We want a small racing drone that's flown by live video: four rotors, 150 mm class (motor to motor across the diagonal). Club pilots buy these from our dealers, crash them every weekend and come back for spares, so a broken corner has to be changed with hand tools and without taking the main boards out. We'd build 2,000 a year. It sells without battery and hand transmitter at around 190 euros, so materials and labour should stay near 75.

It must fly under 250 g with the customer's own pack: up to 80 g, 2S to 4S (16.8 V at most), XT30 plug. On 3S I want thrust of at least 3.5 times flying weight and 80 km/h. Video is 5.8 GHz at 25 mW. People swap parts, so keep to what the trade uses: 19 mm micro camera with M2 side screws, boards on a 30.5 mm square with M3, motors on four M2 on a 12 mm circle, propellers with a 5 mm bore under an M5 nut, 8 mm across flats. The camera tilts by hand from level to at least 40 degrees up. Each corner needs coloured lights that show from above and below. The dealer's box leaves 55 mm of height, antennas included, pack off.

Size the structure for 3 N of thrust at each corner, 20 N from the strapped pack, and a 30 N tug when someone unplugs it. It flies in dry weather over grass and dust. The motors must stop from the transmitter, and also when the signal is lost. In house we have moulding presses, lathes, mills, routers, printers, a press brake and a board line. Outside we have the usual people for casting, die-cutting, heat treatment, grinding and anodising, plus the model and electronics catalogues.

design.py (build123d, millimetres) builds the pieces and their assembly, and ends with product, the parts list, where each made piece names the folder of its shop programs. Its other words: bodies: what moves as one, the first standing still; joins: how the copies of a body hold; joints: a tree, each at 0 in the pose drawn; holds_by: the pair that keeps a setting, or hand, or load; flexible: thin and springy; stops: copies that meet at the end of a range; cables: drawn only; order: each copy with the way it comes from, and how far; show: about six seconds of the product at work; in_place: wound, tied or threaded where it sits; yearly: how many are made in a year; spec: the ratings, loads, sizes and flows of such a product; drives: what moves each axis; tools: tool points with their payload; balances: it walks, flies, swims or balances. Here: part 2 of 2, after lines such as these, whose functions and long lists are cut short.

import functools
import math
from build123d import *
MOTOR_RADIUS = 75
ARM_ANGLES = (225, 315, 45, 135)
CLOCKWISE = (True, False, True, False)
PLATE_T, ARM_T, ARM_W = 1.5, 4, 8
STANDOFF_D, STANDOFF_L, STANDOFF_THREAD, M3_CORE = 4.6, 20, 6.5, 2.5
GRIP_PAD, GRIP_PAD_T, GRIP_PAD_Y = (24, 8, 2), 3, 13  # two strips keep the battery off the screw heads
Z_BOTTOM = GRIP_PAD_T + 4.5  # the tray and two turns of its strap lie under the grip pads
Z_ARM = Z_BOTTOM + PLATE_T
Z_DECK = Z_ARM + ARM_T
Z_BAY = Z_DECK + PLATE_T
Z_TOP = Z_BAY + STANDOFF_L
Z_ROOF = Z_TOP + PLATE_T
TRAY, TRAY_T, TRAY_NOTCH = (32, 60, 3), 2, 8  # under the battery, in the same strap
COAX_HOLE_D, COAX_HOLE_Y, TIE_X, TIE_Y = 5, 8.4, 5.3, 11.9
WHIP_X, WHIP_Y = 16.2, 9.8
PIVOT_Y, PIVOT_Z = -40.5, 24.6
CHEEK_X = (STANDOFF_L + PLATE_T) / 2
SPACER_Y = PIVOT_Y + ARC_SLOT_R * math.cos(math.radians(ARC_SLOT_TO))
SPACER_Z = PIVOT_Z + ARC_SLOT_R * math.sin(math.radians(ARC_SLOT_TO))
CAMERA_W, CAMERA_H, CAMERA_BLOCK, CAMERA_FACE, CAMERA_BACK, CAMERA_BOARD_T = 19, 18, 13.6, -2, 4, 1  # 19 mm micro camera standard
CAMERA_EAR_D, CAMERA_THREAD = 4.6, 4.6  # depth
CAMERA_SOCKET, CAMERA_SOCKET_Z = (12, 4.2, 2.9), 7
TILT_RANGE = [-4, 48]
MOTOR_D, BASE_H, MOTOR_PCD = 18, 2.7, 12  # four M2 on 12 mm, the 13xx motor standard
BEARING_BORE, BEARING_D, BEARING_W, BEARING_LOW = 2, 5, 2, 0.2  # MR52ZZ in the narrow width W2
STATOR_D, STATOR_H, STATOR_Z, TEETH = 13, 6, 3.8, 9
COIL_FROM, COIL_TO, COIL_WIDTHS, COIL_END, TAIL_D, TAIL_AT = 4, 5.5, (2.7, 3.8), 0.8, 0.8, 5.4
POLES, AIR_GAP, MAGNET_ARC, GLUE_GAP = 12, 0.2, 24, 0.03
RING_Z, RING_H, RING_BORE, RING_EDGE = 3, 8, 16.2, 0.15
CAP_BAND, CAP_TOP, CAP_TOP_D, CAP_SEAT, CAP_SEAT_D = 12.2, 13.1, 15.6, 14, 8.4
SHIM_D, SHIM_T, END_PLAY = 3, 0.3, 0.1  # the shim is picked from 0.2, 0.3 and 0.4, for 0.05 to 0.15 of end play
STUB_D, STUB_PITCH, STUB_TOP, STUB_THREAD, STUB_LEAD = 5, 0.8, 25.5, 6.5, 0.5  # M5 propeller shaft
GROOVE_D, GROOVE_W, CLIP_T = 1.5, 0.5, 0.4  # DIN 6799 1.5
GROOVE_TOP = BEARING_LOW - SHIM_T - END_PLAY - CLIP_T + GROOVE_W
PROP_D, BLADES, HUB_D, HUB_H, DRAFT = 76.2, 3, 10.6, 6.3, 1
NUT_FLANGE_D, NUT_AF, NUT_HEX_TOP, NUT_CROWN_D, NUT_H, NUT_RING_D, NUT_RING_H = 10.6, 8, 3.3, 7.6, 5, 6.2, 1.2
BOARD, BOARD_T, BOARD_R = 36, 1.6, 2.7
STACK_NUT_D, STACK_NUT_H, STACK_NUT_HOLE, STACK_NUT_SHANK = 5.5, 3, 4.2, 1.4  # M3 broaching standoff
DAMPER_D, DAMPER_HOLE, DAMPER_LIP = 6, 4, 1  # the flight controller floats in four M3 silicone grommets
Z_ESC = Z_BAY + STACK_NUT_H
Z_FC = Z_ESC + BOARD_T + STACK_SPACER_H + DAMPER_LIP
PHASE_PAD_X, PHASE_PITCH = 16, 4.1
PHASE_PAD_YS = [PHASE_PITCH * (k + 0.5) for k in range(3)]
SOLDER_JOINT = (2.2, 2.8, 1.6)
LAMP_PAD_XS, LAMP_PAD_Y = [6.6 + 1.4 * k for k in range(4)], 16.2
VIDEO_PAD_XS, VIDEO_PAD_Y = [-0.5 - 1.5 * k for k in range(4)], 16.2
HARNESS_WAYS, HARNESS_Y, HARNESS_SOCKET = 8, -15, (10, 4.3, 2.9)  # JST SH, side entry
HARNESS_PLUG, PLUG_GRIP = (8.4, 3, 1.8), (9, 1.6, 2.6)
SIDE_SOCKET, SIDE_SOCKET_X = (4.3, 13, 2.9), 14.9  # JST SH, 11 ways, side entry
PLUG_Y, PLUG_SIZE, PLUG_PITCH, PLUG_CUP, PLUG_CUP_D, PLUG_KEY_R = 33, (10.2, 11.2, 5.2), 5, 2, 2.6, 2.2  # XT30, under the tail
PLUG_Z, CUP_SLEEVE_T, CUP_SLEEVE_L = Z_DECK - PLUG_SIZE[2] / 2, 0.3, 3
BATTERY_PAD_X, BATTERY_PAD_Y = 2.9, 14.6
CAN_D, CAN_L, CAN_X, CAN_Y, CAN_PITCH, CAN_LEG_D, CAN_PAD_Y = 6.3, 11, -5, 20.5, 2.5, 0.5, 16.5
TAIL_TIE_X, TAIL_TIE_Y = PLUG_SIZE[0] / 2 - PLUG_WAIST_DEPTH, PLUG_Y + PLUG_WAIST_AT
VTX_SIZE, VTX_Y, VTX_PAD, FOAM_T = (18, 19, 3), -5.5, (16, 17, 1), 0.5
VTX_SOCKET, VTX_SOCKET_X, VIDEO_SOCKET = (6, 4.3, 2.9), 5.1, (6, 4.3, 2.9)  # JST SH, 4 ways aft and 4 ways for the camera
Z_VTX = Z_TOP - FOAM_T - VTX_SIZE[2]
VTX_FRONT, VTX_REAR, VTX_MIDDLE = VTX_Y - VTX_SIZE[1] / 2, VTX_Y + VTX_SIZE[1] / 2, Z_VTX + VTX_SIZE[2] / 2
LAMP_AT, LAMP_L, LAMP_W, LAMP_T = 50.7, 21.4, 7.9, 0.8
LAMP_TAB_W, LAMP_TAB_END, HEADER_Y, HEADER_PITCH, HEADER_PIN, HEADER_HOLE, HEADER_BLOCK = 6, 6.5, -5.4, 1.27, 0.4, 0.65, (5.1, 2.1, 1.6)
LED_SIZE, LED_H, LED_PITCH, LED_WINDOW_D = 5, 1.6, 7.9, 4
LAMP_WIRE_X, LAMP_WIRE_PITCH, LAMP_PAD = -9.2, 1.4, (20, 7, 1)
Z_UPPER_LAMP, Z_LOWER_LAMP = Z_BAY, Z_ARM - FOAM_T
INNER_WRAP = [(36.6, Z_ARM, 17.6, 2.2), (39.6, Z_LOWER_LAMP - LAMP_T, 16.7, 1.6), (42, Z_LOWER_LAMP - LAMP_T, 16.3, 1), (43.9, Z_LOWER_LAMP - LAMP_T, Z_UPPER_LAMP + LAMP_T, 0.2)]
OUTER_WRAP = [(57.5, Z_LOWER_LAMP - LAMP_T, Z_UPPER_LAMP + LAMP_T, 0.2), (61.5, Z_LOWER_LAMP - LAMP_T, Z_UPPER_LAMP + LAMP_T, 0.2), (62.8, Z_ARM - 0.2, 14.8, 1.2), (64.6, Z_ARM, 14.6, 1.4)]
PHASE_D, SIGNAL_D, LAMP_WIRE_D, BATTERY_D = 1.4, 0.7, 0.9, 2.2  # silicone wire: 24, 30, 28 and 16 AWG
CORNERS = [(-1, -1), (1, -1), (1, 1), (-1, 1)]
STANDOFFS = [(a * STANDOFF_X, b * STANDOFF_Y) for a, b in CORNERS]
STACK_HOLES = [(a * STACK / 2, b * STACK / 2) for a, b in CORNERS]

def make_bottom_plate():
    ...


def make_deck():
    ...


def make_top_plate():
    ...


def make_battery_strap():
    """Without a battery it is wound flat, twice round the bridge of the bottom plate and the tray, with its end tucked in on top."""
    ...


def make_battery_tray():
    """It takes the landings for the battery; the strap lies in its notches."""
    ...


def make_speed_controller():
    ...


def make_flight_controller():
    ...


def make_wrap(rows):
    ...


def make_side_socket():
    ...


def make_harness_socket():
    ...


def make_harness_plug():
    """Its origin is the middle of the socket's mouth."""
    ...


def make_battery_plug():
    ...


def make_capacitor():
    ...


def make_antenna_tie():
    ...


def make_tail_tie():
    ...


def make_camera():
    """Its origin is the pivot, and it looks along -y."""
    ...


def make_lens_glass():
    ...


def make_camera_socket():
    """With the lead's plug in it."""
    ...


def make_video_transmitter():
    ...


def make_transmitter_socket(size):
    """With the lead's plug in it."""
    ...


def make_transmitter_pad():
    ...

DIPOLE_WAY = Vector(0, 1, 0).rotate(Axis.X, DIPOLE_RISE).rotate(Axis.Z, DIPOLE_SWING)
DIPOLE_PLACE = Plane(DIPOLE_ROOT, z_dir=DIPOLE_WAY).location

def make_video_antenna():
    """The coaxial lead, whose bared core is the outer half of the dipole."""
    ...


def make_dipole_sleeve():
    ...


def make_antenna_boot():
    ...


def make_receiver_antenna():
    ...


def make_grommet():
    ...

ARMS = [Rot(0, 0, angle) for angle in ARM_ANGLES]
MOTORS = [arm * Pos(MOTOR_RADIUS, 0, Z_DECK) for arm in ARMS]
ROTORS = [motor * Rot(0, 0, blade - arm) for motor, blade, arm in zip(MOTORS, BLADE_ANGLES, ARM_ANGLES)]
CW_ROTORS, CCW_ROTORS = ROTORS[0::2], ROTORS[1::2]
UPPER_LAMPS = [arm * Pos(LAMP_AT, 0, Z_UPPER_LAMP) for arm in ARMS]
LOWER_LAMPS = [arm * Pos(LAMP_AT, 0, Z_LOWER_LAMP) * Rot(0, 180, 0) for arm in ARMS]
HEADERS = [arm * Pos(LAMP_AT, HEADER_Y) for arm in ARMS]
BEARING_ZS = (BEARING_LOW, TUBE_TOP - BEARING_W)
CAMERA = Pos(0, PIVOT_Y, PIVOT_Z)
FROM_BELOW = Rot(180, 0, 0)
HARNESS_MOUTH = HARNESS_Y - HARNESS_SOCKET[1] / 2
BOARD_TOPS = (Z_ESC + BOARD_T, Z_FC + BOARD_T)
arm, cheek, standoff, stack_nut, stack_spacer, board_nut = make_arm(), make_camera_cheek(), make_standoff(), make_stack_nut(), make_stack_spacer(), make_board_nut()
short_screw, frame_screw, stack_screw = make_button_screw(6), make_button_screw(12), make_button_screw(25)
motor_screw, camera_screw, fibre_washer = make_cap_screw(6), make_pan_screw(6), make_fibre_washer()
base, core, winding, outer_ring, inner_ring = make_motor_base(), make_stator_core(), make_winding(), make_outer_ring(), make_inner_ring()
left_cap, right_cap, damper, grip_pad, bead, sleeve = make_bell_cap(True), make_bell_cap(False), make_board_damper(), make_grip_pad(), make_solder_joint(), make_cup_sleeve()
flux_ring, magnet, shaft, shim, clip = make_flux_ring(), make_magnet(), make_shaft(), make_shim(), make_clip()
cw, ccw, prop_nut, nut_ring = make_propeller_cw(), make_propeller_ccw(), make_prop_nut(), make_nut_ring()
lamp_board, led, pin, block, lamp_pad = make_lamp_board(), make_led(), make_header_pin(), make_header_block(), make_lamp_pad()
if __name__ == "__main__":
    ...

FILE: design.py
    inner_wrap, outer_wrap, socket, plug = make_wrap(INNER_WRAP), make_wrap(OUTER_WRAP), make_harness_socket(), make_harness_plug()
    hub, nut = Pos(0, 0, CAP_SEAT), Pos(0, 0, CAP_SEAT + HUB_H)
    assembly = Compound(children=[
        Pos(0, 0, Z_BOTTOM) * make_bottom_plate(),  # Bottom plate-1
        *[place * (Pos(0, 0, Z_ARM) if way else Pos(0, 0, Z_DECK) * FROM_BELOW) * arm for place, way in zip(ARMS, CLOCKWISE)],  # Arm
        *[Pos(0, side * GRIP_PAD_Y, Z_BOTTOM - GRIP_PAD_T) * grip_pad for side in (-1, 1)],  # Grip pad
        Pos(0, 0, (Z_ARM + Z_BOTTOM - GRIP_PAD_T - TRAY_T) / 2) * make_battery_strap(),  # Battery strap-1
        Pos(0, 0, Z_BOTTOM - GRIP_PAD_T - TRAY_T) * make_battery_tray(),  # Battery tray-1
        Pos(0, 0, Z_DECK) * make_deck(),  # Deck-1
        Pos(0, 0, Z_TOP) * make_top_plate(),  # Top plate-1
        *[Pos(x, y, Z_BAY) * standoff for x, y in STANDOFFS],  # Standoff
        Pos(-STANDOFF_L / 2, SPACER_Y, SPACER_Z) * Rot(0, 90, 0) * standoff,  # Standoff-5
        *[Pos(x, y, Z_BOTTOM) * FROM_BELOW * frame_screw for x, y in STANDOFFS],  # Frame screw
        *[Pos(x, y, Z_ROOF) * short_screw for x, y in STANDOFFS],  # Top screw
        *[Pos(side * (STANDOFF_L / 2 + PLATE_T), SPACER_Y, SPACER_Z) * Rot(0, side * 90, 0) * short_screw for side in (-1, 1)],  # Spacer screw
        *[Pos(x, y, Z_BOTTOM) * FROM_BELOW * stack_screw for x, y in STACK_HOLES],  # Stack screw
        *[Pos(x, y, Z_BAY) * stack_nut for x, y in STACK_HOLES],  # Stack nut
        *[Pos(x, y, BOARD_TOPS[0]) * stack_spacer for x, y in STACK_HOLES],  # Stack spacer
        *[Pos(x, y, Z_FC) * damper for x, y in STACK_HOLES],  # Board damper
        *[Pos(x, y, BOARD_TOPS[1] + DAMPER_LIP) * board_nut for x, y in STACK_HOLES],  # Board nut
        *[Plane.YZ.offset(side * CHEEK_X - PLATE_T / 2).location * cheek for side in (-1, 1)],  # Camera cheek
        CAMERA * make_camera(),  # Camera-1
        CAMERA * make_lens_glass(),  # Lens glass-1
        CAMERA * make_camera_socket(),  # Camera socket-1
        *[CAMERA * Rot(0, side * 90, 0) * Pos(0, 0, CAMERA_W / 2) * fibre_washer for side in (-1, 1)],  # Fibre washer
        *[CAMERA * Rot(0, side * 90, 0) * Pos(0, 0, STANDOFF_L / 2 + PLATE_T) * camera_screw for side in (-1, 1)],  # Camera screw
        *[motor * base for motor in MOTORS],  # Motor base
        *[motor * Rot(0, 0, 45 + 90 * k) * Pos(MOTOR_PCD / 2, 0, -ARM_T) * FROM_BELOW * motor_screw for motor in MOTORS for k in range(4)],  # Motor screw
        *[motor * Pos(0, 0, STATOR_Z) * core for motor in MOTORS],  # Stator core
        *[motor * Pos(0, 0, STATOR_Z) * winding for motor in MOTORS],  # Stator winding
        *[motor * Pos(0, 0, z) * outer_ring for motor in MOTORS for z in BEARING_ZS],  # Bearing outer ring
        *[rotor * Pos(0, 0, z) * inner_ring for rotor in ROTORS for z in BEARING_ZS],  # Bearing inner ring
        *[rotor * shaft for rotor in ROTORS],  # Motor shaft
        *[rotor * Pos(0, 0, BEARING_LOW - SHIM_T) * shim for rotor in ROTORS],  # Shim
        *[motor * Pos(0, 0, GROOVE_TOP - GROOVE_W + 0.02) * clip for motor in MOTORS],  # Shaft clip
        *[rotor * left_cap for rotor in CW_ROTORS],  # Bell cap left-hand
        *[rotor * right_cap for rotor in CCW_ROTORS],  # Bell cap right-hand
        *[rotor * Pos(0, 0, RING_Z) * flux_ring for rotor in ROTORS],  # Flux ring
        *[rotor * Rot(0, 0, k * 360 / POLES - MAGNET_ARC / 2) * Pos(0, 0, STATOR_Z) * magnet for rotor in ROTORS for k in range(POLES)],  # Rotor magnet
        ROTORS[0] * hub * cw,  # Front right propeller-1
        ROTORS[1] * hub * ccw,  # Front left propeller-1
        ROTORS[2] * hub * cw,  # Rear left propeller-1
        ROTORS[3] * hub * ccw,  # Rear right propeller-1
        *[rotor * nut * prop_nut for rotor in CW_ROTORS],  # Prop nut left-hand
        *[rotor * nut * prop_nut for rotor in CCW_ROTORS],  # Prop nut right-hand
        *[rotor * nut * Pos(0, 0, NUT_H - NUT_RING_H) * nut_ring for rotor in CW_ROTORS],  # Nut insert left-hand
        *[rotor * nut * Pos(0, 0, NUT_H - NUT_RING_H) * nut_ring for rotor in CCW_ROTORS],  # Nut insert right-hand
        Pos(0, 0, Z_ESC) * make_speed_controller(),  # Speed controller-1
        *[Pos(a * PHASE_PAD_X, b * y, BOARD_TOPS[0]) * bead for a, b in CORNERS for y in PHASE_PAD_YS],  # Solder joint
        Pos(0, 0, Z_FC) * make_flight_controller(),  # Flight controller-1
        Pos(SIDE_SOCKET_X, 0, BOARD_TOPS[1]) * make_side_socket(),  # Side socket-1
        *[Pos(0, HARNESS_Y, z) * socket for z in BOARD_TOPS],  # Harness socket
        *[Pos(0, HARNESS_MOUTH, z + HARNESS_SOCKET[2] / 2) * plug for z in BOARD_TOPS],  # Harness plug
        Pos(0, PLUG_Y, PLUG_Z) * make_battery_plug(),  # Battery plug-1
        *[Pos(side * PLUG_PITCH / 2, PLUG_Y, PLUG_Z) * Rot(90, 0, 0) * sleeve for side in (-1, 1)],  # Cup sleeve
        Pos(CAN_X, CAN_Y, Z_BAY + CAN_D / 2) * make_capacitor(),  # Capacitor-1
        Pos(0, TAIL_TIE_Y) * make_tail_tie(),  # Tail tie-1
        *[place * lamp_board for place in UPPER_LAMPS],  # Upper LED board
        *[place * lamp_board for place in LOWER_LAMPS],  # Lower LED board
        *[place * Pos(side * LED_PITCH / 2, 0, LAMP_T) * led for pair in zip(UPPER_LAMPS, LOWER_LAMPS) for place in pair for side in (-1, 1)],  # LED
        *[place * Pos((k - 1.5) * HEADER_PITCH, 0, Z_LOWER_LAMP - LAMP_T - 0.5) * pin for place in HEADERS for k in range(4)],  # Header pin
        *[place * Pos(0, 0, z) * block for place in HEADERS for z in (Z_LOWER_LAMP, Z_UPPER_LAMP - HEADER_BLOCK[2])],  # Header block
        *[place * Pos(LAMP_AT, 0, Z_LOWER_LAMP) * lamp_pad for place in ARMS],  # LED board pad
        *[place * inner_wrap for place in ARMS],  # Inner wrap
        *[place * outer_wrap for place in ARMS],  # Outer wrap
        Pos(0, VTX_Y, Z_VTX) * make_video_transmitter(),  # Video transmitter-1
        Pos(VTX_SOCKET_X, VTX_REAR, VTX_MIDDLE) * make_transmitter_socket(VTX_SOCKET),  # Transmitter socket-1
        Pos(0, VTX_FRONT, VTX_MIDDLE) * Rot(0, 0, 180) * make_transmitter_socket(VIDEO_SOCKET),  # Video socket-1
        Pos(0, VTX_Y, Z_TOP - FOAM_T) * make_transmitter_pad(),  # Transmitter pad-1
        Pos() * make_video_antenna(),  # Video antenna-1
        DIPOLE_PLACE * make_dipole_sleeve(),  # Dipole sleeve-1
        Pos() * make_antenna_boot(),  # Antenna boot-1
        Pos(0, TIE_Y) * make_antenna_tie(),  # Antenna tie-1
        Pos() * make_receiver_antenna(),  # Receiver antenna-1
        Pos(-WHIP_X, WHIP_Y, Z_TOP) * make_grommet(),  # Grommet-1
    ])


# ---------------------------------------------------------------- Wiring

def wire(d, colour, stations, first="frame"):
    """stations: (point, direction); the first of them may lie on another body."""
    return {"d": d, "finish": f"{colour} rubber",
            "through": [[first if k == 0 else "frame", [round(v, 2) for v in p], [round(v, 3) for v in Vector(t).normalized()]] for k, (p, t) in enumerate(stations)]}


def along(way, step=2.5):
    """Stations on a curve."""
    count = round(way.length / step)
    return [(way @ (k / count), way % (k / count)) for k in range(count + 1)]


def ease(share):
    share = min(max(share, 0), 1)
    return share * share * (3 - 2 * share)


def on_arm(x, y, z):
    """A point of the rear left arm; y is toward the tail."""
    return Vector(x, y, z).rotate(Axis.Z, 45)


def to_corner(stations, corner):
    a, b = corner
    return [(Vector(a * p.X, b * p.Y, p.Z), Vector(a * t.X, b * t.Y, t.Z)) for p, t in stations]


INWARD = on_arm(-1, 0, 0)
PHASE_WAYS = [  # poles of the curves from the inner wrap, round the standoff and over the speed controller
    [(21.1, 19.9, 17.3), (13.3, 35.1, 17.5), (10.6, 27.2, 24.5), (9.5, 14.3, 24.1), (11.9, 11.5, 22.3)],
    [(23.5, 24, 17.3), (9.8, 33.7, 14.1), (7.4, 21.5, 20.1), (8.9, 8.9, 23.9), (11.6, 7.3, 23.5)],
    [(20.5, 25.6, 15.3), (15.4, 36.4, 16.9), (3.9, 21.9, 24.7), (4.4, 2.9, 23.9), (9.1, 1, 23.1)]]
LAMP_WAY = [on_arm(37.5, 0, 15.95), (25.9, 25.4, 14.9), (11.4, 26.6, 21.3), (14, 28.4, 28.1), (11.9, 19.3, 27.3)]
TWIST_R, FAN = 0.7, 0.35
LOOP_R, LOOP_Y, LOOP_Z = 2.2, -24, 16  # bends of the thin leads; rear and bottom of the camera lead's loop


def phase_lead(k):
    y, z = (k - 1) * (PHASE_D + 0.05), Z_DECK + PHASE_D / 2 + 0.05
    end = (PHASE_PAD_X - SOLDER_JOINT[0] / 2, PHASE_PAD_YS[2 - k], BOARD_TOPS[0] + PHASE_D / 2 + 0.4)
    straight = [(on_arm(x, y, z), INWARD) for x in (MOTOR_RADIUS - TAIL_AT - TAIL_D / 2, 62, 52)]
    return straight + along(Edge.make_bezier(on_arm(40.5, y, z), on_arm(37, y, z), *PHASE_WAYS[k], end))


def lamp_wire(k, count=24):
    """The four wires of an arm are twisted one turn, and fan out to their pads at both ends."""
    starts = [on_arm(LAMP_AT + LAMP_WIRE_X, (1.5 - n) * LAMP_WIRE_PITCH, Z_UPPER_LAMP + LAMP_T + LAMP_WIRE_D / 2) for n in range(4)]
    ends = [Vector(x, LAMP_PAD_Y, BOARD_TOPS[1] + LAMP_WIRE_D / 2) for x in LAMP_PAD_XS]
    middle, points = Edge.make_bezier((starts[0] + starts[3]) / 2, *LAMP_WAY, (ends[0] + ends[3]) / 2), []
    for share in (n / count for n in range(count + 1)):
        way, first, last = middle % share, 1 - ease(share / FAN), 1 - ease((1 - share) / FAN)
        across, turn = way.cross(Vector(0, 0, 1)).normalized(), math.radians((0, 90, 270, 180)[k] + 360 * ease(1.25 * share - 0.125))
        twist = (across * math.cos(turn) + across.cross(way) * math.sin(turn)) * TWIST_R
        points.append(middle @ share + (starts[k] - middle @ 0) * first + (ends[k] - middle @ 1) * last + twist * (1 - first - last))
    return along(Edge.make_spline(points))


def lamp_lanes(corner):
    """The pad of the flight controller, and the wire from it, that 5 V, red, green and blue take. The LED boards are turned to their arms, while pads and wires are mirrored."""
    return (0, 1, 2, 3) if corner[0] == corner[1] else (3, 2, 1, 0)


def harness_wire(k):
    x, y, (low, high) = k - (HARNESS_WAYS - 1) / 2, HARNESS_MOUTH - PLUG_GRIP[1], (z + HARNESS_SOCKET[2] / 2 for z in BOARD_TOPS)
    return [((x, y, low), (0, -1, 0)), ((x, y - (high - low) / 2, (low + high) / 2), (0, 0, 1)), ((x, y, high), (0, 1, 0))]


def camera_wire(k):
    """40 mm long, with a loop that hangs behind the camera: slack for the whole tilt, and for plugging it in with the top plate 25 mm up."""
    x, mouth = k - 1.5, VTX_FRONT - VIDEO_SOCKET[1]
    return [((x, PIVOT_Y + CAMERA_BACK + CAMERA_BOARD_T + CAMERA_SOCKET[1], PIVOT_Z + CAMERA_SOCKET_Z), (0, 1, 0)), ((x, LOOP_Y - 2 * LOOP_R, LOOP_Z + LOOP_R), (0, 0, -1)),
            ((x, LOOP_Y - LOOP_R, LOOP_Z), (0, 1, 0)), ((x, LOOP_Y, LOOP_Z + LOOP_R), (0, 0, 1)), ((x, LOOP_Y, VTX_MIDDLE - LOOP_R), (0, 0, 1)),
            ((x, LOOP_Y + LOOP_R, VTX_MIDDLE), (0, 1, 0)), ((x, mouth, VTX_MIDDLE), (0, 1, 0))]


def video_wire(k):
    """38 to 50 mm long, in a loop under the transmitter: slack for plugging it in with the top plate 25 mm up."""
    x, back, mouth, low = VTX_SOCKET_X + k - 1.5, VIDEO_PAD_XS[k], VTX_REAR + VTX_SOCKET[1], VTX_MIDDLE - 2 * LOOP_R
    return [((x, mouth, VTX_MIDDLE), (0, 1, 0)), ((x, mouth + LOOP_R, low + LOOP_R), (0, 0, -1)), ((x, mouth, low), (0, -1, 0)), ((x, 0, low), (0, -1, 0)),
            (((x + back) / 2, (back - x) / 2, low), (-1, 0, 0)), ((back, 0, low), (0, 1, 0)), ((back, mouth + LOOP_R, low), (0, 1, 0)),
            ((back, VIDEO_PAD_Y, BOARD_TOPS[1] + SIGNAL_D / 2), (0, 1, 0))]


def battery_wire(side):
    """From its pad on top of the speed controller, in a slack S down through the deck to the plug."""
    x, z, cup = BATTERY_PAD_X + side * PLUG_PITCH / 2, BOARD_TOPS[0] + BATTERY_D / 2, side * PLUG_PITCH / 2
    start, end = Vector(x, BOARD / 2 - 0.7, z), Vector(cup, PLUG_Y - PLUG_CUP - 0.5, PLUG_Z)
    first = Edge.make_tangent_arc(start, (0, 1, 0), (start + end) / 2)
    return [((x, BATTERY_PAD_Y, z), (0, 1, 0)), *along(Wire([first, Edge.make_tangent_arc(first @ 1, first % 1, end)])), ((cup, PLUG_Y - PLUG_CUP, PLUG_Z), (0, 1, 0))]


RED, YELLOW, GREEN, BLUE, BLACK, WHITE = "#c8401e", "#d8b020", "#10a070", "#4a78b8", "#161616", "#e8e8e8"

# ---------------------------------------------------------------- Product

ROTOR_NAMES = ["front right rotor", "front left rotor", "rear left rotor", "rear right rotor"]
PROPELLERS = [f"{name} propeller-1" for name in ("Front right", "Front left", "Rear left", "Rear right")]
UP, DOWN = [0, 0, 1], [0, 0, -1]
CARBON = {"material": "phenolic laminate", "finish": "#29292d plastic"}
BEARING = {"bought": "ball bearing MR52ZZ W2, 2 x 5 x 2", "material": "bearing steel 100Cr6", "finish": "steel"}
CAMERA_UNIT = "micro FPV camera 19 mm, 1.8 mm lens, 5 V 0.4 W"
DIPOLE_UNIT = "5.8 GHz sleeve dipole antenna on a coaxial lead"
VTX_UNIT = "5.8 GHz 25 mW video transmitter module, 5 V 1 W, with a camera socket that passes on 5 V and the pack's voltage"
HEADER_UNIT = "board stacking pin header 1 x 4, 1.27 mm pitch"
STATOR_UNIT = "1306 brushless motor stator, 9 teeth, 0.2 mm laminations, wound for 3500 rpm/V, 16.8 V 10 A"


def copies(name, corner, each=1):
    return [f"{name}-{corner * each + k + 1}" for k in range(each)]


def handed(name, corner):
    return f"{name} {'left' if CLOCKWISE[corner] else 'right'}-hand-{corner // 2 + 1}"


def every(name, count=4):
    return copies(name, 0, count)


def thread(male, d, pitch, start, end):
    return {"male": male, "d": d, "pitch": pitch, "from": list(start), "to": list(end)}


def rotor_copies(c):
    return [handed("Bell cap", c), handed("Prop nut", c), handed("Nut insert", c), PROPELLERS[c], *copies("Flux ring", c), *copies("Rotor magnet", c, POLES),
            *copies("Motor shaft", c), *copies("Shim", c), *copies("Shaft clip", c), *copies("Bearing inner ring", c, 2)]


def corner_joins(c):
    n, leds = c + 1, copies("LED", c, 4)
    return [[f"Stator core-{n}", f"Motor base-{n}", "glue"], *[[outer, f"Motor base-{n}", "press"] for outer in copies("Bearing outer ring", c, 2)],
            [f"Motor shaft-{n}", handed("Bell cap", c), "press"], [f"Flux ring-{n}", handed("Bell cap", c), "press"],
            *[[magnet, f"Flux ring-{n}", "glue"] for magnet in copies("Rotor magnet", c, POLES)],
            *[[led, f"{'Upper' if k < 2 else 'Lower'} LED board-{n}", "solder"] for k, led in enumerate(leds)],
            *[[pin, f"{board} LED board-{n}", "solder"] for pin in copies("Header pin", c, 4) for board in ("Upper", "Lower")],
            *[[pin, block, "press"] for pin in copies("Header pin", c, 4) for block in copies("Header block", c, 2)],
            [f"Stack nut-{n}", "Deck-1", "press"], *[[bead, "Speed controller-1", "solder"] for bead in copies("Solder joint", c, 3)],
            [handed("Nut insert", c), handed("Prop nut", c), "crimp"], [f"LED board pad-{n}", f"Arm-{n}", "glue"], [f"LED board pad-{n}", f"Lower LED board-{n}", "glue"],
            [f"Inner wrap-{n}", f"Arm-{n}", "glue"], [f"Outer wrap-{n}", f"Arm-{n}", "glue"]]


def put(names, way, travel):
    return {"put": [names] if isinstance(names, str) else names, "from": [round(v, 4) for v in way], "travel": travel}


def motor_steps(c):
    n, outers, inners = c + 1, copies("Bearing outer ring", c, 2), copies("Bearing inner ring", c, 2)
    return [{"group": f"motor {n}", "steps": [
        {"put": [f"Motor base-{n}"]}, put([outers[0], inners[0]], DOWN, 5), put([outers[1], inners[1]], UP, 5),
        put([f"Stator core-{n}", f"Stator winding-{n}"], UP, 14),
        {"group": f"bell {n}", "steps": [{"put": [handed("Bell cap", c)]}, put(f"Motor shaft-{n}", DOWN, 12),
                                         put(f"Flux ring-{n}", DOWN, 15), put(copies("Rotor magnet", c, POLES), DOWN, 15)]},
        put(f"@bell {n}", UP, 15), put(f"Shim-{n}", DOWN, 4), put(f"Shaft clip-{n}", Vector(-1, 0, 0).rotate(Axis.Z, ARM_ANGLES[c]), 14)]},
        put(f"@motor {n}", UP, 10), put(copies("Motor screw", c, 4), DOWN, 8)]


def lamp_steps(c):
    n, leds = c + 1, copies("LED", c, 4)
    return [{"group": f"lamp {n}", "steps": [
        {"put": [f"Upper LED board-{n}"]}, put(leds[:2], UP, 4), put([*copies("Header block", c, 2), *copies("Header pin", c, 4)], DOWN, 4),
        {"group": f"lower lamp {n}", "steps": [{"put": [f"Lower LED board-{n}"]}, put(leds[2:], DOWN, 4), put(f"LED board pad-{n}", UP, 4)]},
        put(f"@lower lamp {n}", DOWN, 4)]},
        put(f"@lamp {n}", Vector(0, -1, 0).rotate(Axis.Z, ARM_ANGLES[c]), 10), {"put": [f"Inner wrap-{n}", f"Outer wrap-{n}"], "in_place": "wound"}]


product = {
    "name": "150 mm FPV racing quadcopter",
    "yearly": 2000,
    "pieces": {
        "Bottom plate": {"folder": "bottom_plate", **CARBON},
        "Arm": {"folder": "arm", **CARBON},
        "Deck": {"folder": "deck", **CARBON},
        "Top plate": {"folder": "top_plate", **CARBON},
        "Camera cheek": {"folder": "camera_cheek", **CARBON},
        "Standoff": {"folder": "standoff", "material": "aluminium 6061-T6", "finish": "#c4102a anodised aluminium"},
        "Motor base": {"folder": "motor_base", "material": "aluminium 7075-T6", "finish": "#19191c anodised aluminium"},
        **{f"Bell cap {hand}-hand": {"folder": f"bell_cap_{hand}", "material": "aluminium 7075-T6", "finish": "#19191c anodised aluminium"} for hand in ("left", "right")},
        "Flux ring": {"folder": "flux_ring", "material": "mild steel S235", "finish": "blackened steel"},
        "Motor shaft": {"folder": "motor_shaft", "material": "stainless steel 420", "finish": "stainless steel"},
        "Front right propeller": {"folder": "propeller_cw", "material": "PA6", "finish": "#e6e418 plastic"},
        "Front left propeller": {"folder": "propeller_ccw", "material": "PA6", "finish": "#e6e418 plastic"},
        "Rear left propeller": {"folder": "propeller_cw", "material": "PA6", "finish": "#e0101a plastic"},
        "Rear right propeller": {"folder": "propeller_ccw", "material": "PA6", "finish": "#e0101a plastic"},
        "Speed controller": {"folder": "speed_controller", "material": "FR4", "finish": "black plastic"},
        "Flight controller": {"folder": "flight_controller", "material": "FR4", "finish": "black plastic"},
        "Upper LED board": {"folder": "upper_led_board", "material": "FR4", "finish": "black plastic"},
        "Lower LED board": {"folder": "lower_led_board", "material": "FR4", "finish": "black plastic"},
        "LED board pad": {"folder": "led_board_pad", "material": "foam", "finish": "black foam"},
        "Transmitter pad": {"folder": "transmitter_pad", "material": "foam", "finish": "black foam"},
        "Grip pad": {"folder": "grip_pad", "material": "rubber", "finish": "black rubber"},
        "Battery tray": {"folder": "battery_tray", "material": "PA6", "finish": "black plastic"},
        "Frame screw": {"bought": "ISO7380 M3x12", "finish": "blackened steel"},
        "Top screw": {"bought": "ISO7380 M3x6", "finish": "blackened steel"},
        "Spacer screw": {"bought": "ISO7380 M3x6", "finish": "blackened steel"},
        "Stack screw": {"bought": "ISO7380 M3x25", "finish": "blackened steel"},
        "Motor screw": {"bought": "ISO4762 M2x6", "finish": "blackened steel"},
        "Camera screw": {"bought": "ISO7045 M2x6 with nylon locking patch", "finish": "blackened steel"},
        "Shaft clip": {"bought": "DIN6799 1.5"},
        "Stack nut": {"bought": "brass broaching standoff nut M3 x 3 for laminate, with a knurled shank", "material": "brass C360", "finish": "brass",
                      "threads": [thread(False, 3, 0.5, (0, 0, -STACK_NUT_SHANK), (0, 0, STACK_NUT_H))]},
        "Board nut": {"bought": "ISO10511 M3", "finish": "blackened steel"},
        "Stack spacer": {"bought": "nylon spacer 3.2 x 5 x 5", "material": "PA6", "finish": "black plastic"},
        "Board damper": {"bought": "silicone damping grommet M3, for a 4 mm hole", "material": "silicone", "finish": "black rubber"},
        "Battery strap": {"bought": "nylon hook-and-loop battery strap 15 x 150", "material": "PA6", "finish": "black fabric", "flexible": True, "grams": 1.2},
        "Cup sleeve": {"bought": "heat-shrink sleeve 4.8 / 2.4", "material": "PVC", "finish": "black rubber", "flexible": True},
        "Solder joint": {"bought": "lead-free solder SAC305", "material": "tin", "finish": "chrome", "grams": 0.05},
        "Fibre washer": {"bought": "red fibre washer 2.2 x 5 x 0.5", "material": "card", "finish": "#b8442e plastic"},
        "Shim": {"bought": "brass shim washer 2 x 3 x 0.3", "material": "brass C260", "finish": "brass"},
        **{f"Prop nut {hand}-hand": {"bought": f"aluminium flanged nylon-insert nut M5 {hand}-hand", "material": "aluminium 6061-T6", "finish": f"{colour} anodised aluminium",
                                     "threads": [thread(False, STUB_D, STUB_PITCH, (0, 0, 0), (0, 0, NUT_H - NUT_RING_H))]} for hand, colour in (("left", "#c4102a"), ("right", "#19191c"))},
        **{f"Nut insert {hand}-hand": {"bought": f"aluminium flanged nylon-insert nut M5 {hand}-hand", "material": "PA6", "finish": "#9a9ca4 plastic"} for hand in ("left", "right")},
        "Stator core": {"bought": STATOR_UNIT, "material": "electrical steel M270-35A", "finish": "#3f6a4a paint"},
        "Stator winding": {"bought": STATOR_UNIT, "material": "copper", "finish": "copper", "grams": 1.3},
        "Rotor magnet": {"bought": "neodymium arc magnet N52SH for a 1306 motor rotor", "material": "neodymium", "finish": "nickel", "grams": 0.2},
        "Bearing outer ring": {**BEARING, "grams": 0.12},
        "Bearing inner ring": {**BEARING, "grams": 0.05},
        "Camera": {"bought": CAMERA_UNIT, "material": "ABS", "finish": "black plastic", "grams": 4.7,
                   "threads": [thread(False, 2, 0.4, (side * CAMERA_W / 2, 0, 0), (side * (CAMERA_W / 2 - CAMERA_THREAD), 0, 0)) for side in (1, -1)]},
        "Lens glass": {"bought": CAMERA_UNIT, "material": "glass", "finish": "#1c2a30 plastic", "grams": 0.2},
        "Camera socket": {"bought": CAMERA_UNIT, "material": "PA6", "finish": "white plastic", "grams": 0.2},
        "Video transmitter": {"bought": VTX_UNIT, "material": "FR4", "finish": "black plastic", "grams": 2.4},
        **{name: {"bought": VTX_UNIT, "material": "PA6", "finish": "white plastic", "grams": 0.1} for name in ("Transmitter socket", "Video socket")},
        "Video antenna": {"bought": DIPOLE_UNIT, "material": "copper", "finish": "#d9bcae plastic", "grams": 0.4, "flexible": True},
        "Dipole sleeve": {"bought": DIPOLE_UNIT, "material": "PVC", "finish": "black rubber", "grams": 0.8},
        "Antenna boot": {"bought": DIPOLE_UNIT, "material": "PVC", "finish": "black rubber", "flexible": True},
        "Receiver antenna": {"bought": "2.4 GHz sleeved wire antenna", "material": "PVC", "finish": "black rubber", "grams": 0.2, "flexible": True},
        "Grommet": {"bought": "rubber grommet 1.6 x 3", "material": "rubber", "finish": "black rubber"},
        **{name: {"bought": "nylon cable tie 2.4 x 100", "material": "PA6", "finish": "black plastic", "flexible": True} for name in ("Antenna tie", "Tail tie")},
        **{name: {"bought": "PVC insulating tape 15 wide, slit in two", "material": "PVC", "finish": "black rubber", "flexible": True} for name in ("Inner wrap", "Outer wrap")},
        "LED": {"bought": "RGB LED 5050 PLCC-6, 3 x 10 mA", "material": "PA6", "finish": "white plastic", "grams": 0.1},
        "Header pin": {"bought": HEADER_UNIT, "material": "brass C260", "finish": "gold"},
        "Header block": {"bought": HEADER_UNIT, "material": "PA6", "finish": "black plastic"},
        "Side socket": {"bought": "JST SH socket SM11B-SRSS-TB", "material": "PA6", "finish": "#e8e0cc plastic"},
        "Harness socket": {"bought": "JST SH socket SM08B-SRSS-TB", "material": "PA6", "finish": "#e8e0cc plastic"},
        "Harness plug": {"bought": "JST SH plug SHR-08V-S", "material": "PA6", "finish": "white plastic"},
        "Battery plug": {"bought": "XT30 battery plug, 30 A lasting, 40 A peak", "material": "PA6", "finish": "#e8b818 plastic", "grams": 1},
        "Capacitor": {"bought": "electrolytic capacitor 220 uF 25 V, 6.3 x 11", "material": "aluminium", "finish": "black plastic", "grams": 0.6},
    },
    "bodies": {"frame": [], **{name: rotor_copies(c) for c, name in enumerate(ROTOR_NAMES)},
               "camera": ["Camera-1", "Lens glass-1", "Camera socket-1", *every("Camera screw", 2)]},

    "joins": [*[join for c in range(4) for join in corner_joins(c)],
              ["Side socket-1", "Flight controller-1", "solder"], ["Harness socket-1", "Speed controller-1", "solder"], ["Harness socket-2", "Flight controller-1", "solder"],
              ["Harness plug-1", "Harness socket-1", "press"], ["Harness plug-2", "Harness socket-2", "press"],  # plugs that grip by friction and pull out by hand
              ["Capacitor-1", "Speed controller-1", "solder"], ["Capacitor-1", "Deck-1", "glue"],
              ["Tail tie-1", "Deck-1", "tie"], ["Tail tie-1", "Battery plug-1", "tie"],
              *[[sleeve, "Battery plug-1", "crimp"] for sleeve in every("Cup sleeve", 2)],  # shrunk on
              ["Battery strap-1", "Bottom plate-1", "tie"], ["Battery strap-1", "Battery tray-1", "tie"], *[[strip, "Bottom plate-1", "glue"] for strip in every("Grip pad", 2)],
              ["Transmitter pad-1", "Top plate-1", "glue"], ["Transmitter pad-1", "Video transmitter-1", "glue"],
              ["Transmitter socket-1", "Video transmitter-1", "solder"], ["Video socket-1", "Video transmitter-1", "solder"],
              ["Video antenna-1", "Video transmitter-1", "solder"], ["Antenna tie-1", "Antenna boot-1", "tie"], ["Antenna tie-1", "Top plate-1", "tie"],
              ["Receiver antenna-1", "Flight controller-1", "solder"], ["Camera socket-1", "Camera-1", "solder"], ["Lens glass-1", "Camera-1", "glue"]],
    "joints": [*[{"name": name, "type": "hinge", "on": "frame", "moves": name, "at": list(MOTORS[c].position + Vector(0, 0, STATOR_Z)), "axis": DOWN if CLOCKWISE[c] else UP}
                 for c, name in enumerate(ROTOR_NAMES)],
               {"name": "camera tilt", "type": "hinge", "on": "frame", "moves": "camera", "at": [0, PIVOT_Y, PIVOT_Z], "axis": [-1, 0, 0], "range": TILT_RANGE,
                "holds_by": ["Fibre washer-1", "Camera-1"]}],
    "stops": [{"joint": "camera tilt", "at": TILT_RANGE[0], "between": ["Camera-1", "Standoff-5"]},
              {"joint": "camera tilt", "at": TILT_RANGE[1], "between": ["Camera-1", "Top plate-1"]}],
    # 2.7 mN m an ampere: 6 A lasting, 9.8 A peak; 3500 rpm/V on 11.1 V. On 4S the 9.8 A limit holds the propeller to the same top speed.
    "drives": [{"joint": name, "by": [f"Stator core-{c + 1}", f"Rotor magnet-{c * POLES + 1}"], "rated": 0.016, "peak": 0.027, "speed": 233100, "brake": False}
               for c, name in enumerate(ROTOR_NAMES)],
    "tools": [{"on": "Battery tray-1", "at": [0, 0, Z_BOTTOM - GRIP_PAD_T], "payload_kg": 0.08}],  # the flight battery
    "balances": True,
    # Battery rail: 2S to 4S pack, 7.4 to 16.8 V, 24.5 A lasting and 39.7 A peak, by the XT30 plug and two 16 AWG leads to the speed controller; 220 uF across it.
    #   Each motor has its own shunt, by which its processor holds it to 9.8 A, blocked or not: about 2.25 N of thrust a rotor, four times the flying weight in all.
    #   No fuse or main switch, as usual on racers; the pack's voltage is measured and sent to the pilot.
    #   Each motor: one six-transistor bridge with its gate driver, by three 24 AWG leads. No encoder or brake: the idle phase is sensed, and the bridge slows the rotor.
    #   Flight controller: 0.4 A by the eight-wire harness, which also carries the four throttle signals and the mean of the four currents.
    # 5 V rail: step-down converter on the flight controller, 2 A. LEDs: 0.5 A, three switches, by four twisted wires to each arm and the header to its lower board.
    #   Video transmitter, with the camera: 0.3 A by four wires from the flight controller (5 V, ground, channel control, battery sense).
    #   The converter and the service socket's USB supply each feed the 3.3 V regulator through a diode, so neither drives the other, or the bridges.
    # 5 V camera rail: from the video transmitter, 0.1 A, by four wires (5 V, ground, video, battery sense).
    # 3.3 V rails: one regulator on each controller, 0.1 A: processors, gyro and accelerometer, 2.4 GHz radio with its wire antenna.
    # Stop: the transmitter's motor-off switch, or loss of signal, shuts all four bridges; pulling the plug isolates.
    "cables": [*[wire(PHASE_D, BLACK, to_corner(phase_lead(k), corner)) for corner in CORNERS for k in range(3)],
               *[wire(LAMP_WIRE_D, colour, to_corner(lamp_wire(k), corner)) for corner in CORNERS for k, colour in zip(lamp_lanes(corner), (RED, YELLOW, GREEN, BLUE))],
               *[wire(SIGNAL_D, colour, harness_wire(k)) for k, colour in enumerate((RED, BLACK, YELLOW, WHITE, WHITE, WHITE, WHITE, BLACK))],
               *[wire(SIGNAL_D, colour, camera_wire(k), "camera") for k, colour in enumerate((RED, BLACK, YELLOW, BLUE))],
               *[wire(SIGNAL_D, colour, video_wire(k)) for k, colour in enumerate((RED, BLACK, GREEN, BLUE))],
               wire(BATTERY_D, BLACK, battery_wire(-1)), wire(BATTERY_D, RED, battery_wire(1))],
    "order": [
        {"put": ["Bottom plate-1"]}, *[put(arm, UP, 6) for arm in every("Arm")],
        {"group": "deck", "steps": [{"put": ["Deck-1"]}, put(every("Stack nut"), UP, 4)]}, put("@deck", UP, 4),
        put(every("Stack screw"), DOWN, 27), put(every("Frame screw"), DOWN, 14), put(every("Standoff"), UP, 20),
        *[step for c in range(4) for step in motor_steps(c)],
        {"group": "speed controller", "steps": [{"put": ["Speed controller-1"]}, put("Harness socket-1", UP, 4), put("Capacitor-1", [0, 1, 0], 8)]},
        put("@speed controller", UP, 24), put(every("Solder joint", 12), UP, 4),
        # The plug comes with its leads soldered and sleeved; they go up through the deck and are soldered on top of the speed controller
        {"group": "battery plug", "steps": [{"put": ["Battery plug-1"]}, put(every("Cup sleeve", 2), [0, -1, 0], 4)]},
        put("@battery plug", DOWN, 8), {"put": ["Tail tie-1"], "in_place": "tied"},
        *[step for c in range(4) for step in lamp_steps(c)],
        put(every("Stack spacer"), UP, 20),
        {"group": "flight controller", "steps": [{"put": ["Flight controller-1"]}, put(["Harness socket-2", "Side socket-1", *every("Board damper")], UP, 4)]},
        put("@flight controller", UP, 15), put(every("Board nut"), UP, 13), put(every("Harness plug", 2), [0, -1, 0], 8),
        {"group": "nose", "steps": [
            {"put": ["Camera-1", "Lens glass-1", "Camera socket-1"]}, put("Fibre washer-1", [-1, 0, 0], 4), put("Camera cheek-1", [-1, 0, 0], 4), put("Camera screw-1", [-1, 0, 0], 7),
            put("Standoff-5", DOWN, 10), put("Spacer screw-1", [-1, 0, 0], 8),
            put("Fibre washer-2", [1, 0, 0], 4), put("Camera cheek-2", [1, 0, 0], 4), put(["Camera screw-2", "Spacer screw-2"], [1, 0, 0], 8)]},
        put("@nose", UP, 28),
        {"group": "roof", "steps": [
            {"put": ["Top plate-1"]}, put("Grommet-1", UP, 4), put("Transmitter pad-1", DOWN, 4), put(["Video transmitter-1", "Transmitter socket-1", "Video socket-1"], DOWN, 4),
            # The dipole comes whole and is threaded up through its hole, sleeve and all
            {"put": ["Video antenna-1", "Antenna boot-1"], "in_place": "threaded"}, put("Dipole sleeve-1", DIPOLE_WAY, 33),
            {"put": ["Antenna tie-1"], "in_place": "tied"}]},
        # Both of the transmitter's leads are plugged in while the roof is still 25 mm up
        # The receiver antenna is soldered to its board beforehand, and threaded through the grommet as the roof goes on
        put("@roof", UP, 12), {"put": ["Receiver antenna-1"], "in_place": "threaded"}, put(every("Top screw"), UP, 8), put(every("Grip pad", 2), DOWN, 4),
        put("Battery tray-1", DOWN, 4), {"put": ["Battery strap-1"], "in_place": "wound"},
        put(PROPELLERS, UP, 14), *[put([handed("Prop nut", c), handed("Nut insert", c)], UP, 8) for c in range(4)]],
    "show": [{"move": {"camera tilt": 30}, "seconds": 1}, {"light": True, "seconds": 0.5},
             {"move": {name: 360 for name in ROTOR_NAMES}, "seconds": 1.5},
             {"move": {name: 2520 for name in ROTOR_NAMES}, "seconds": 3, "steady": True}, {"move": {"camera tilt": 0}, "seconds": 0.8}],
    "spec": {"grams": 136,
             "volts": 16.8,
             "loads": [{"on": "Motor base-1", "newtons": 3, "way": UP},  # full thrust; the four corners are alike
                       {"on": "Grip pad-1", "newtons": 20, "way": UP},  # the battery, strapped against it
                       {"on": "Battery plug-1", "newtons": 30, "way": [0, 1, 0]}]},  # unplugging
}
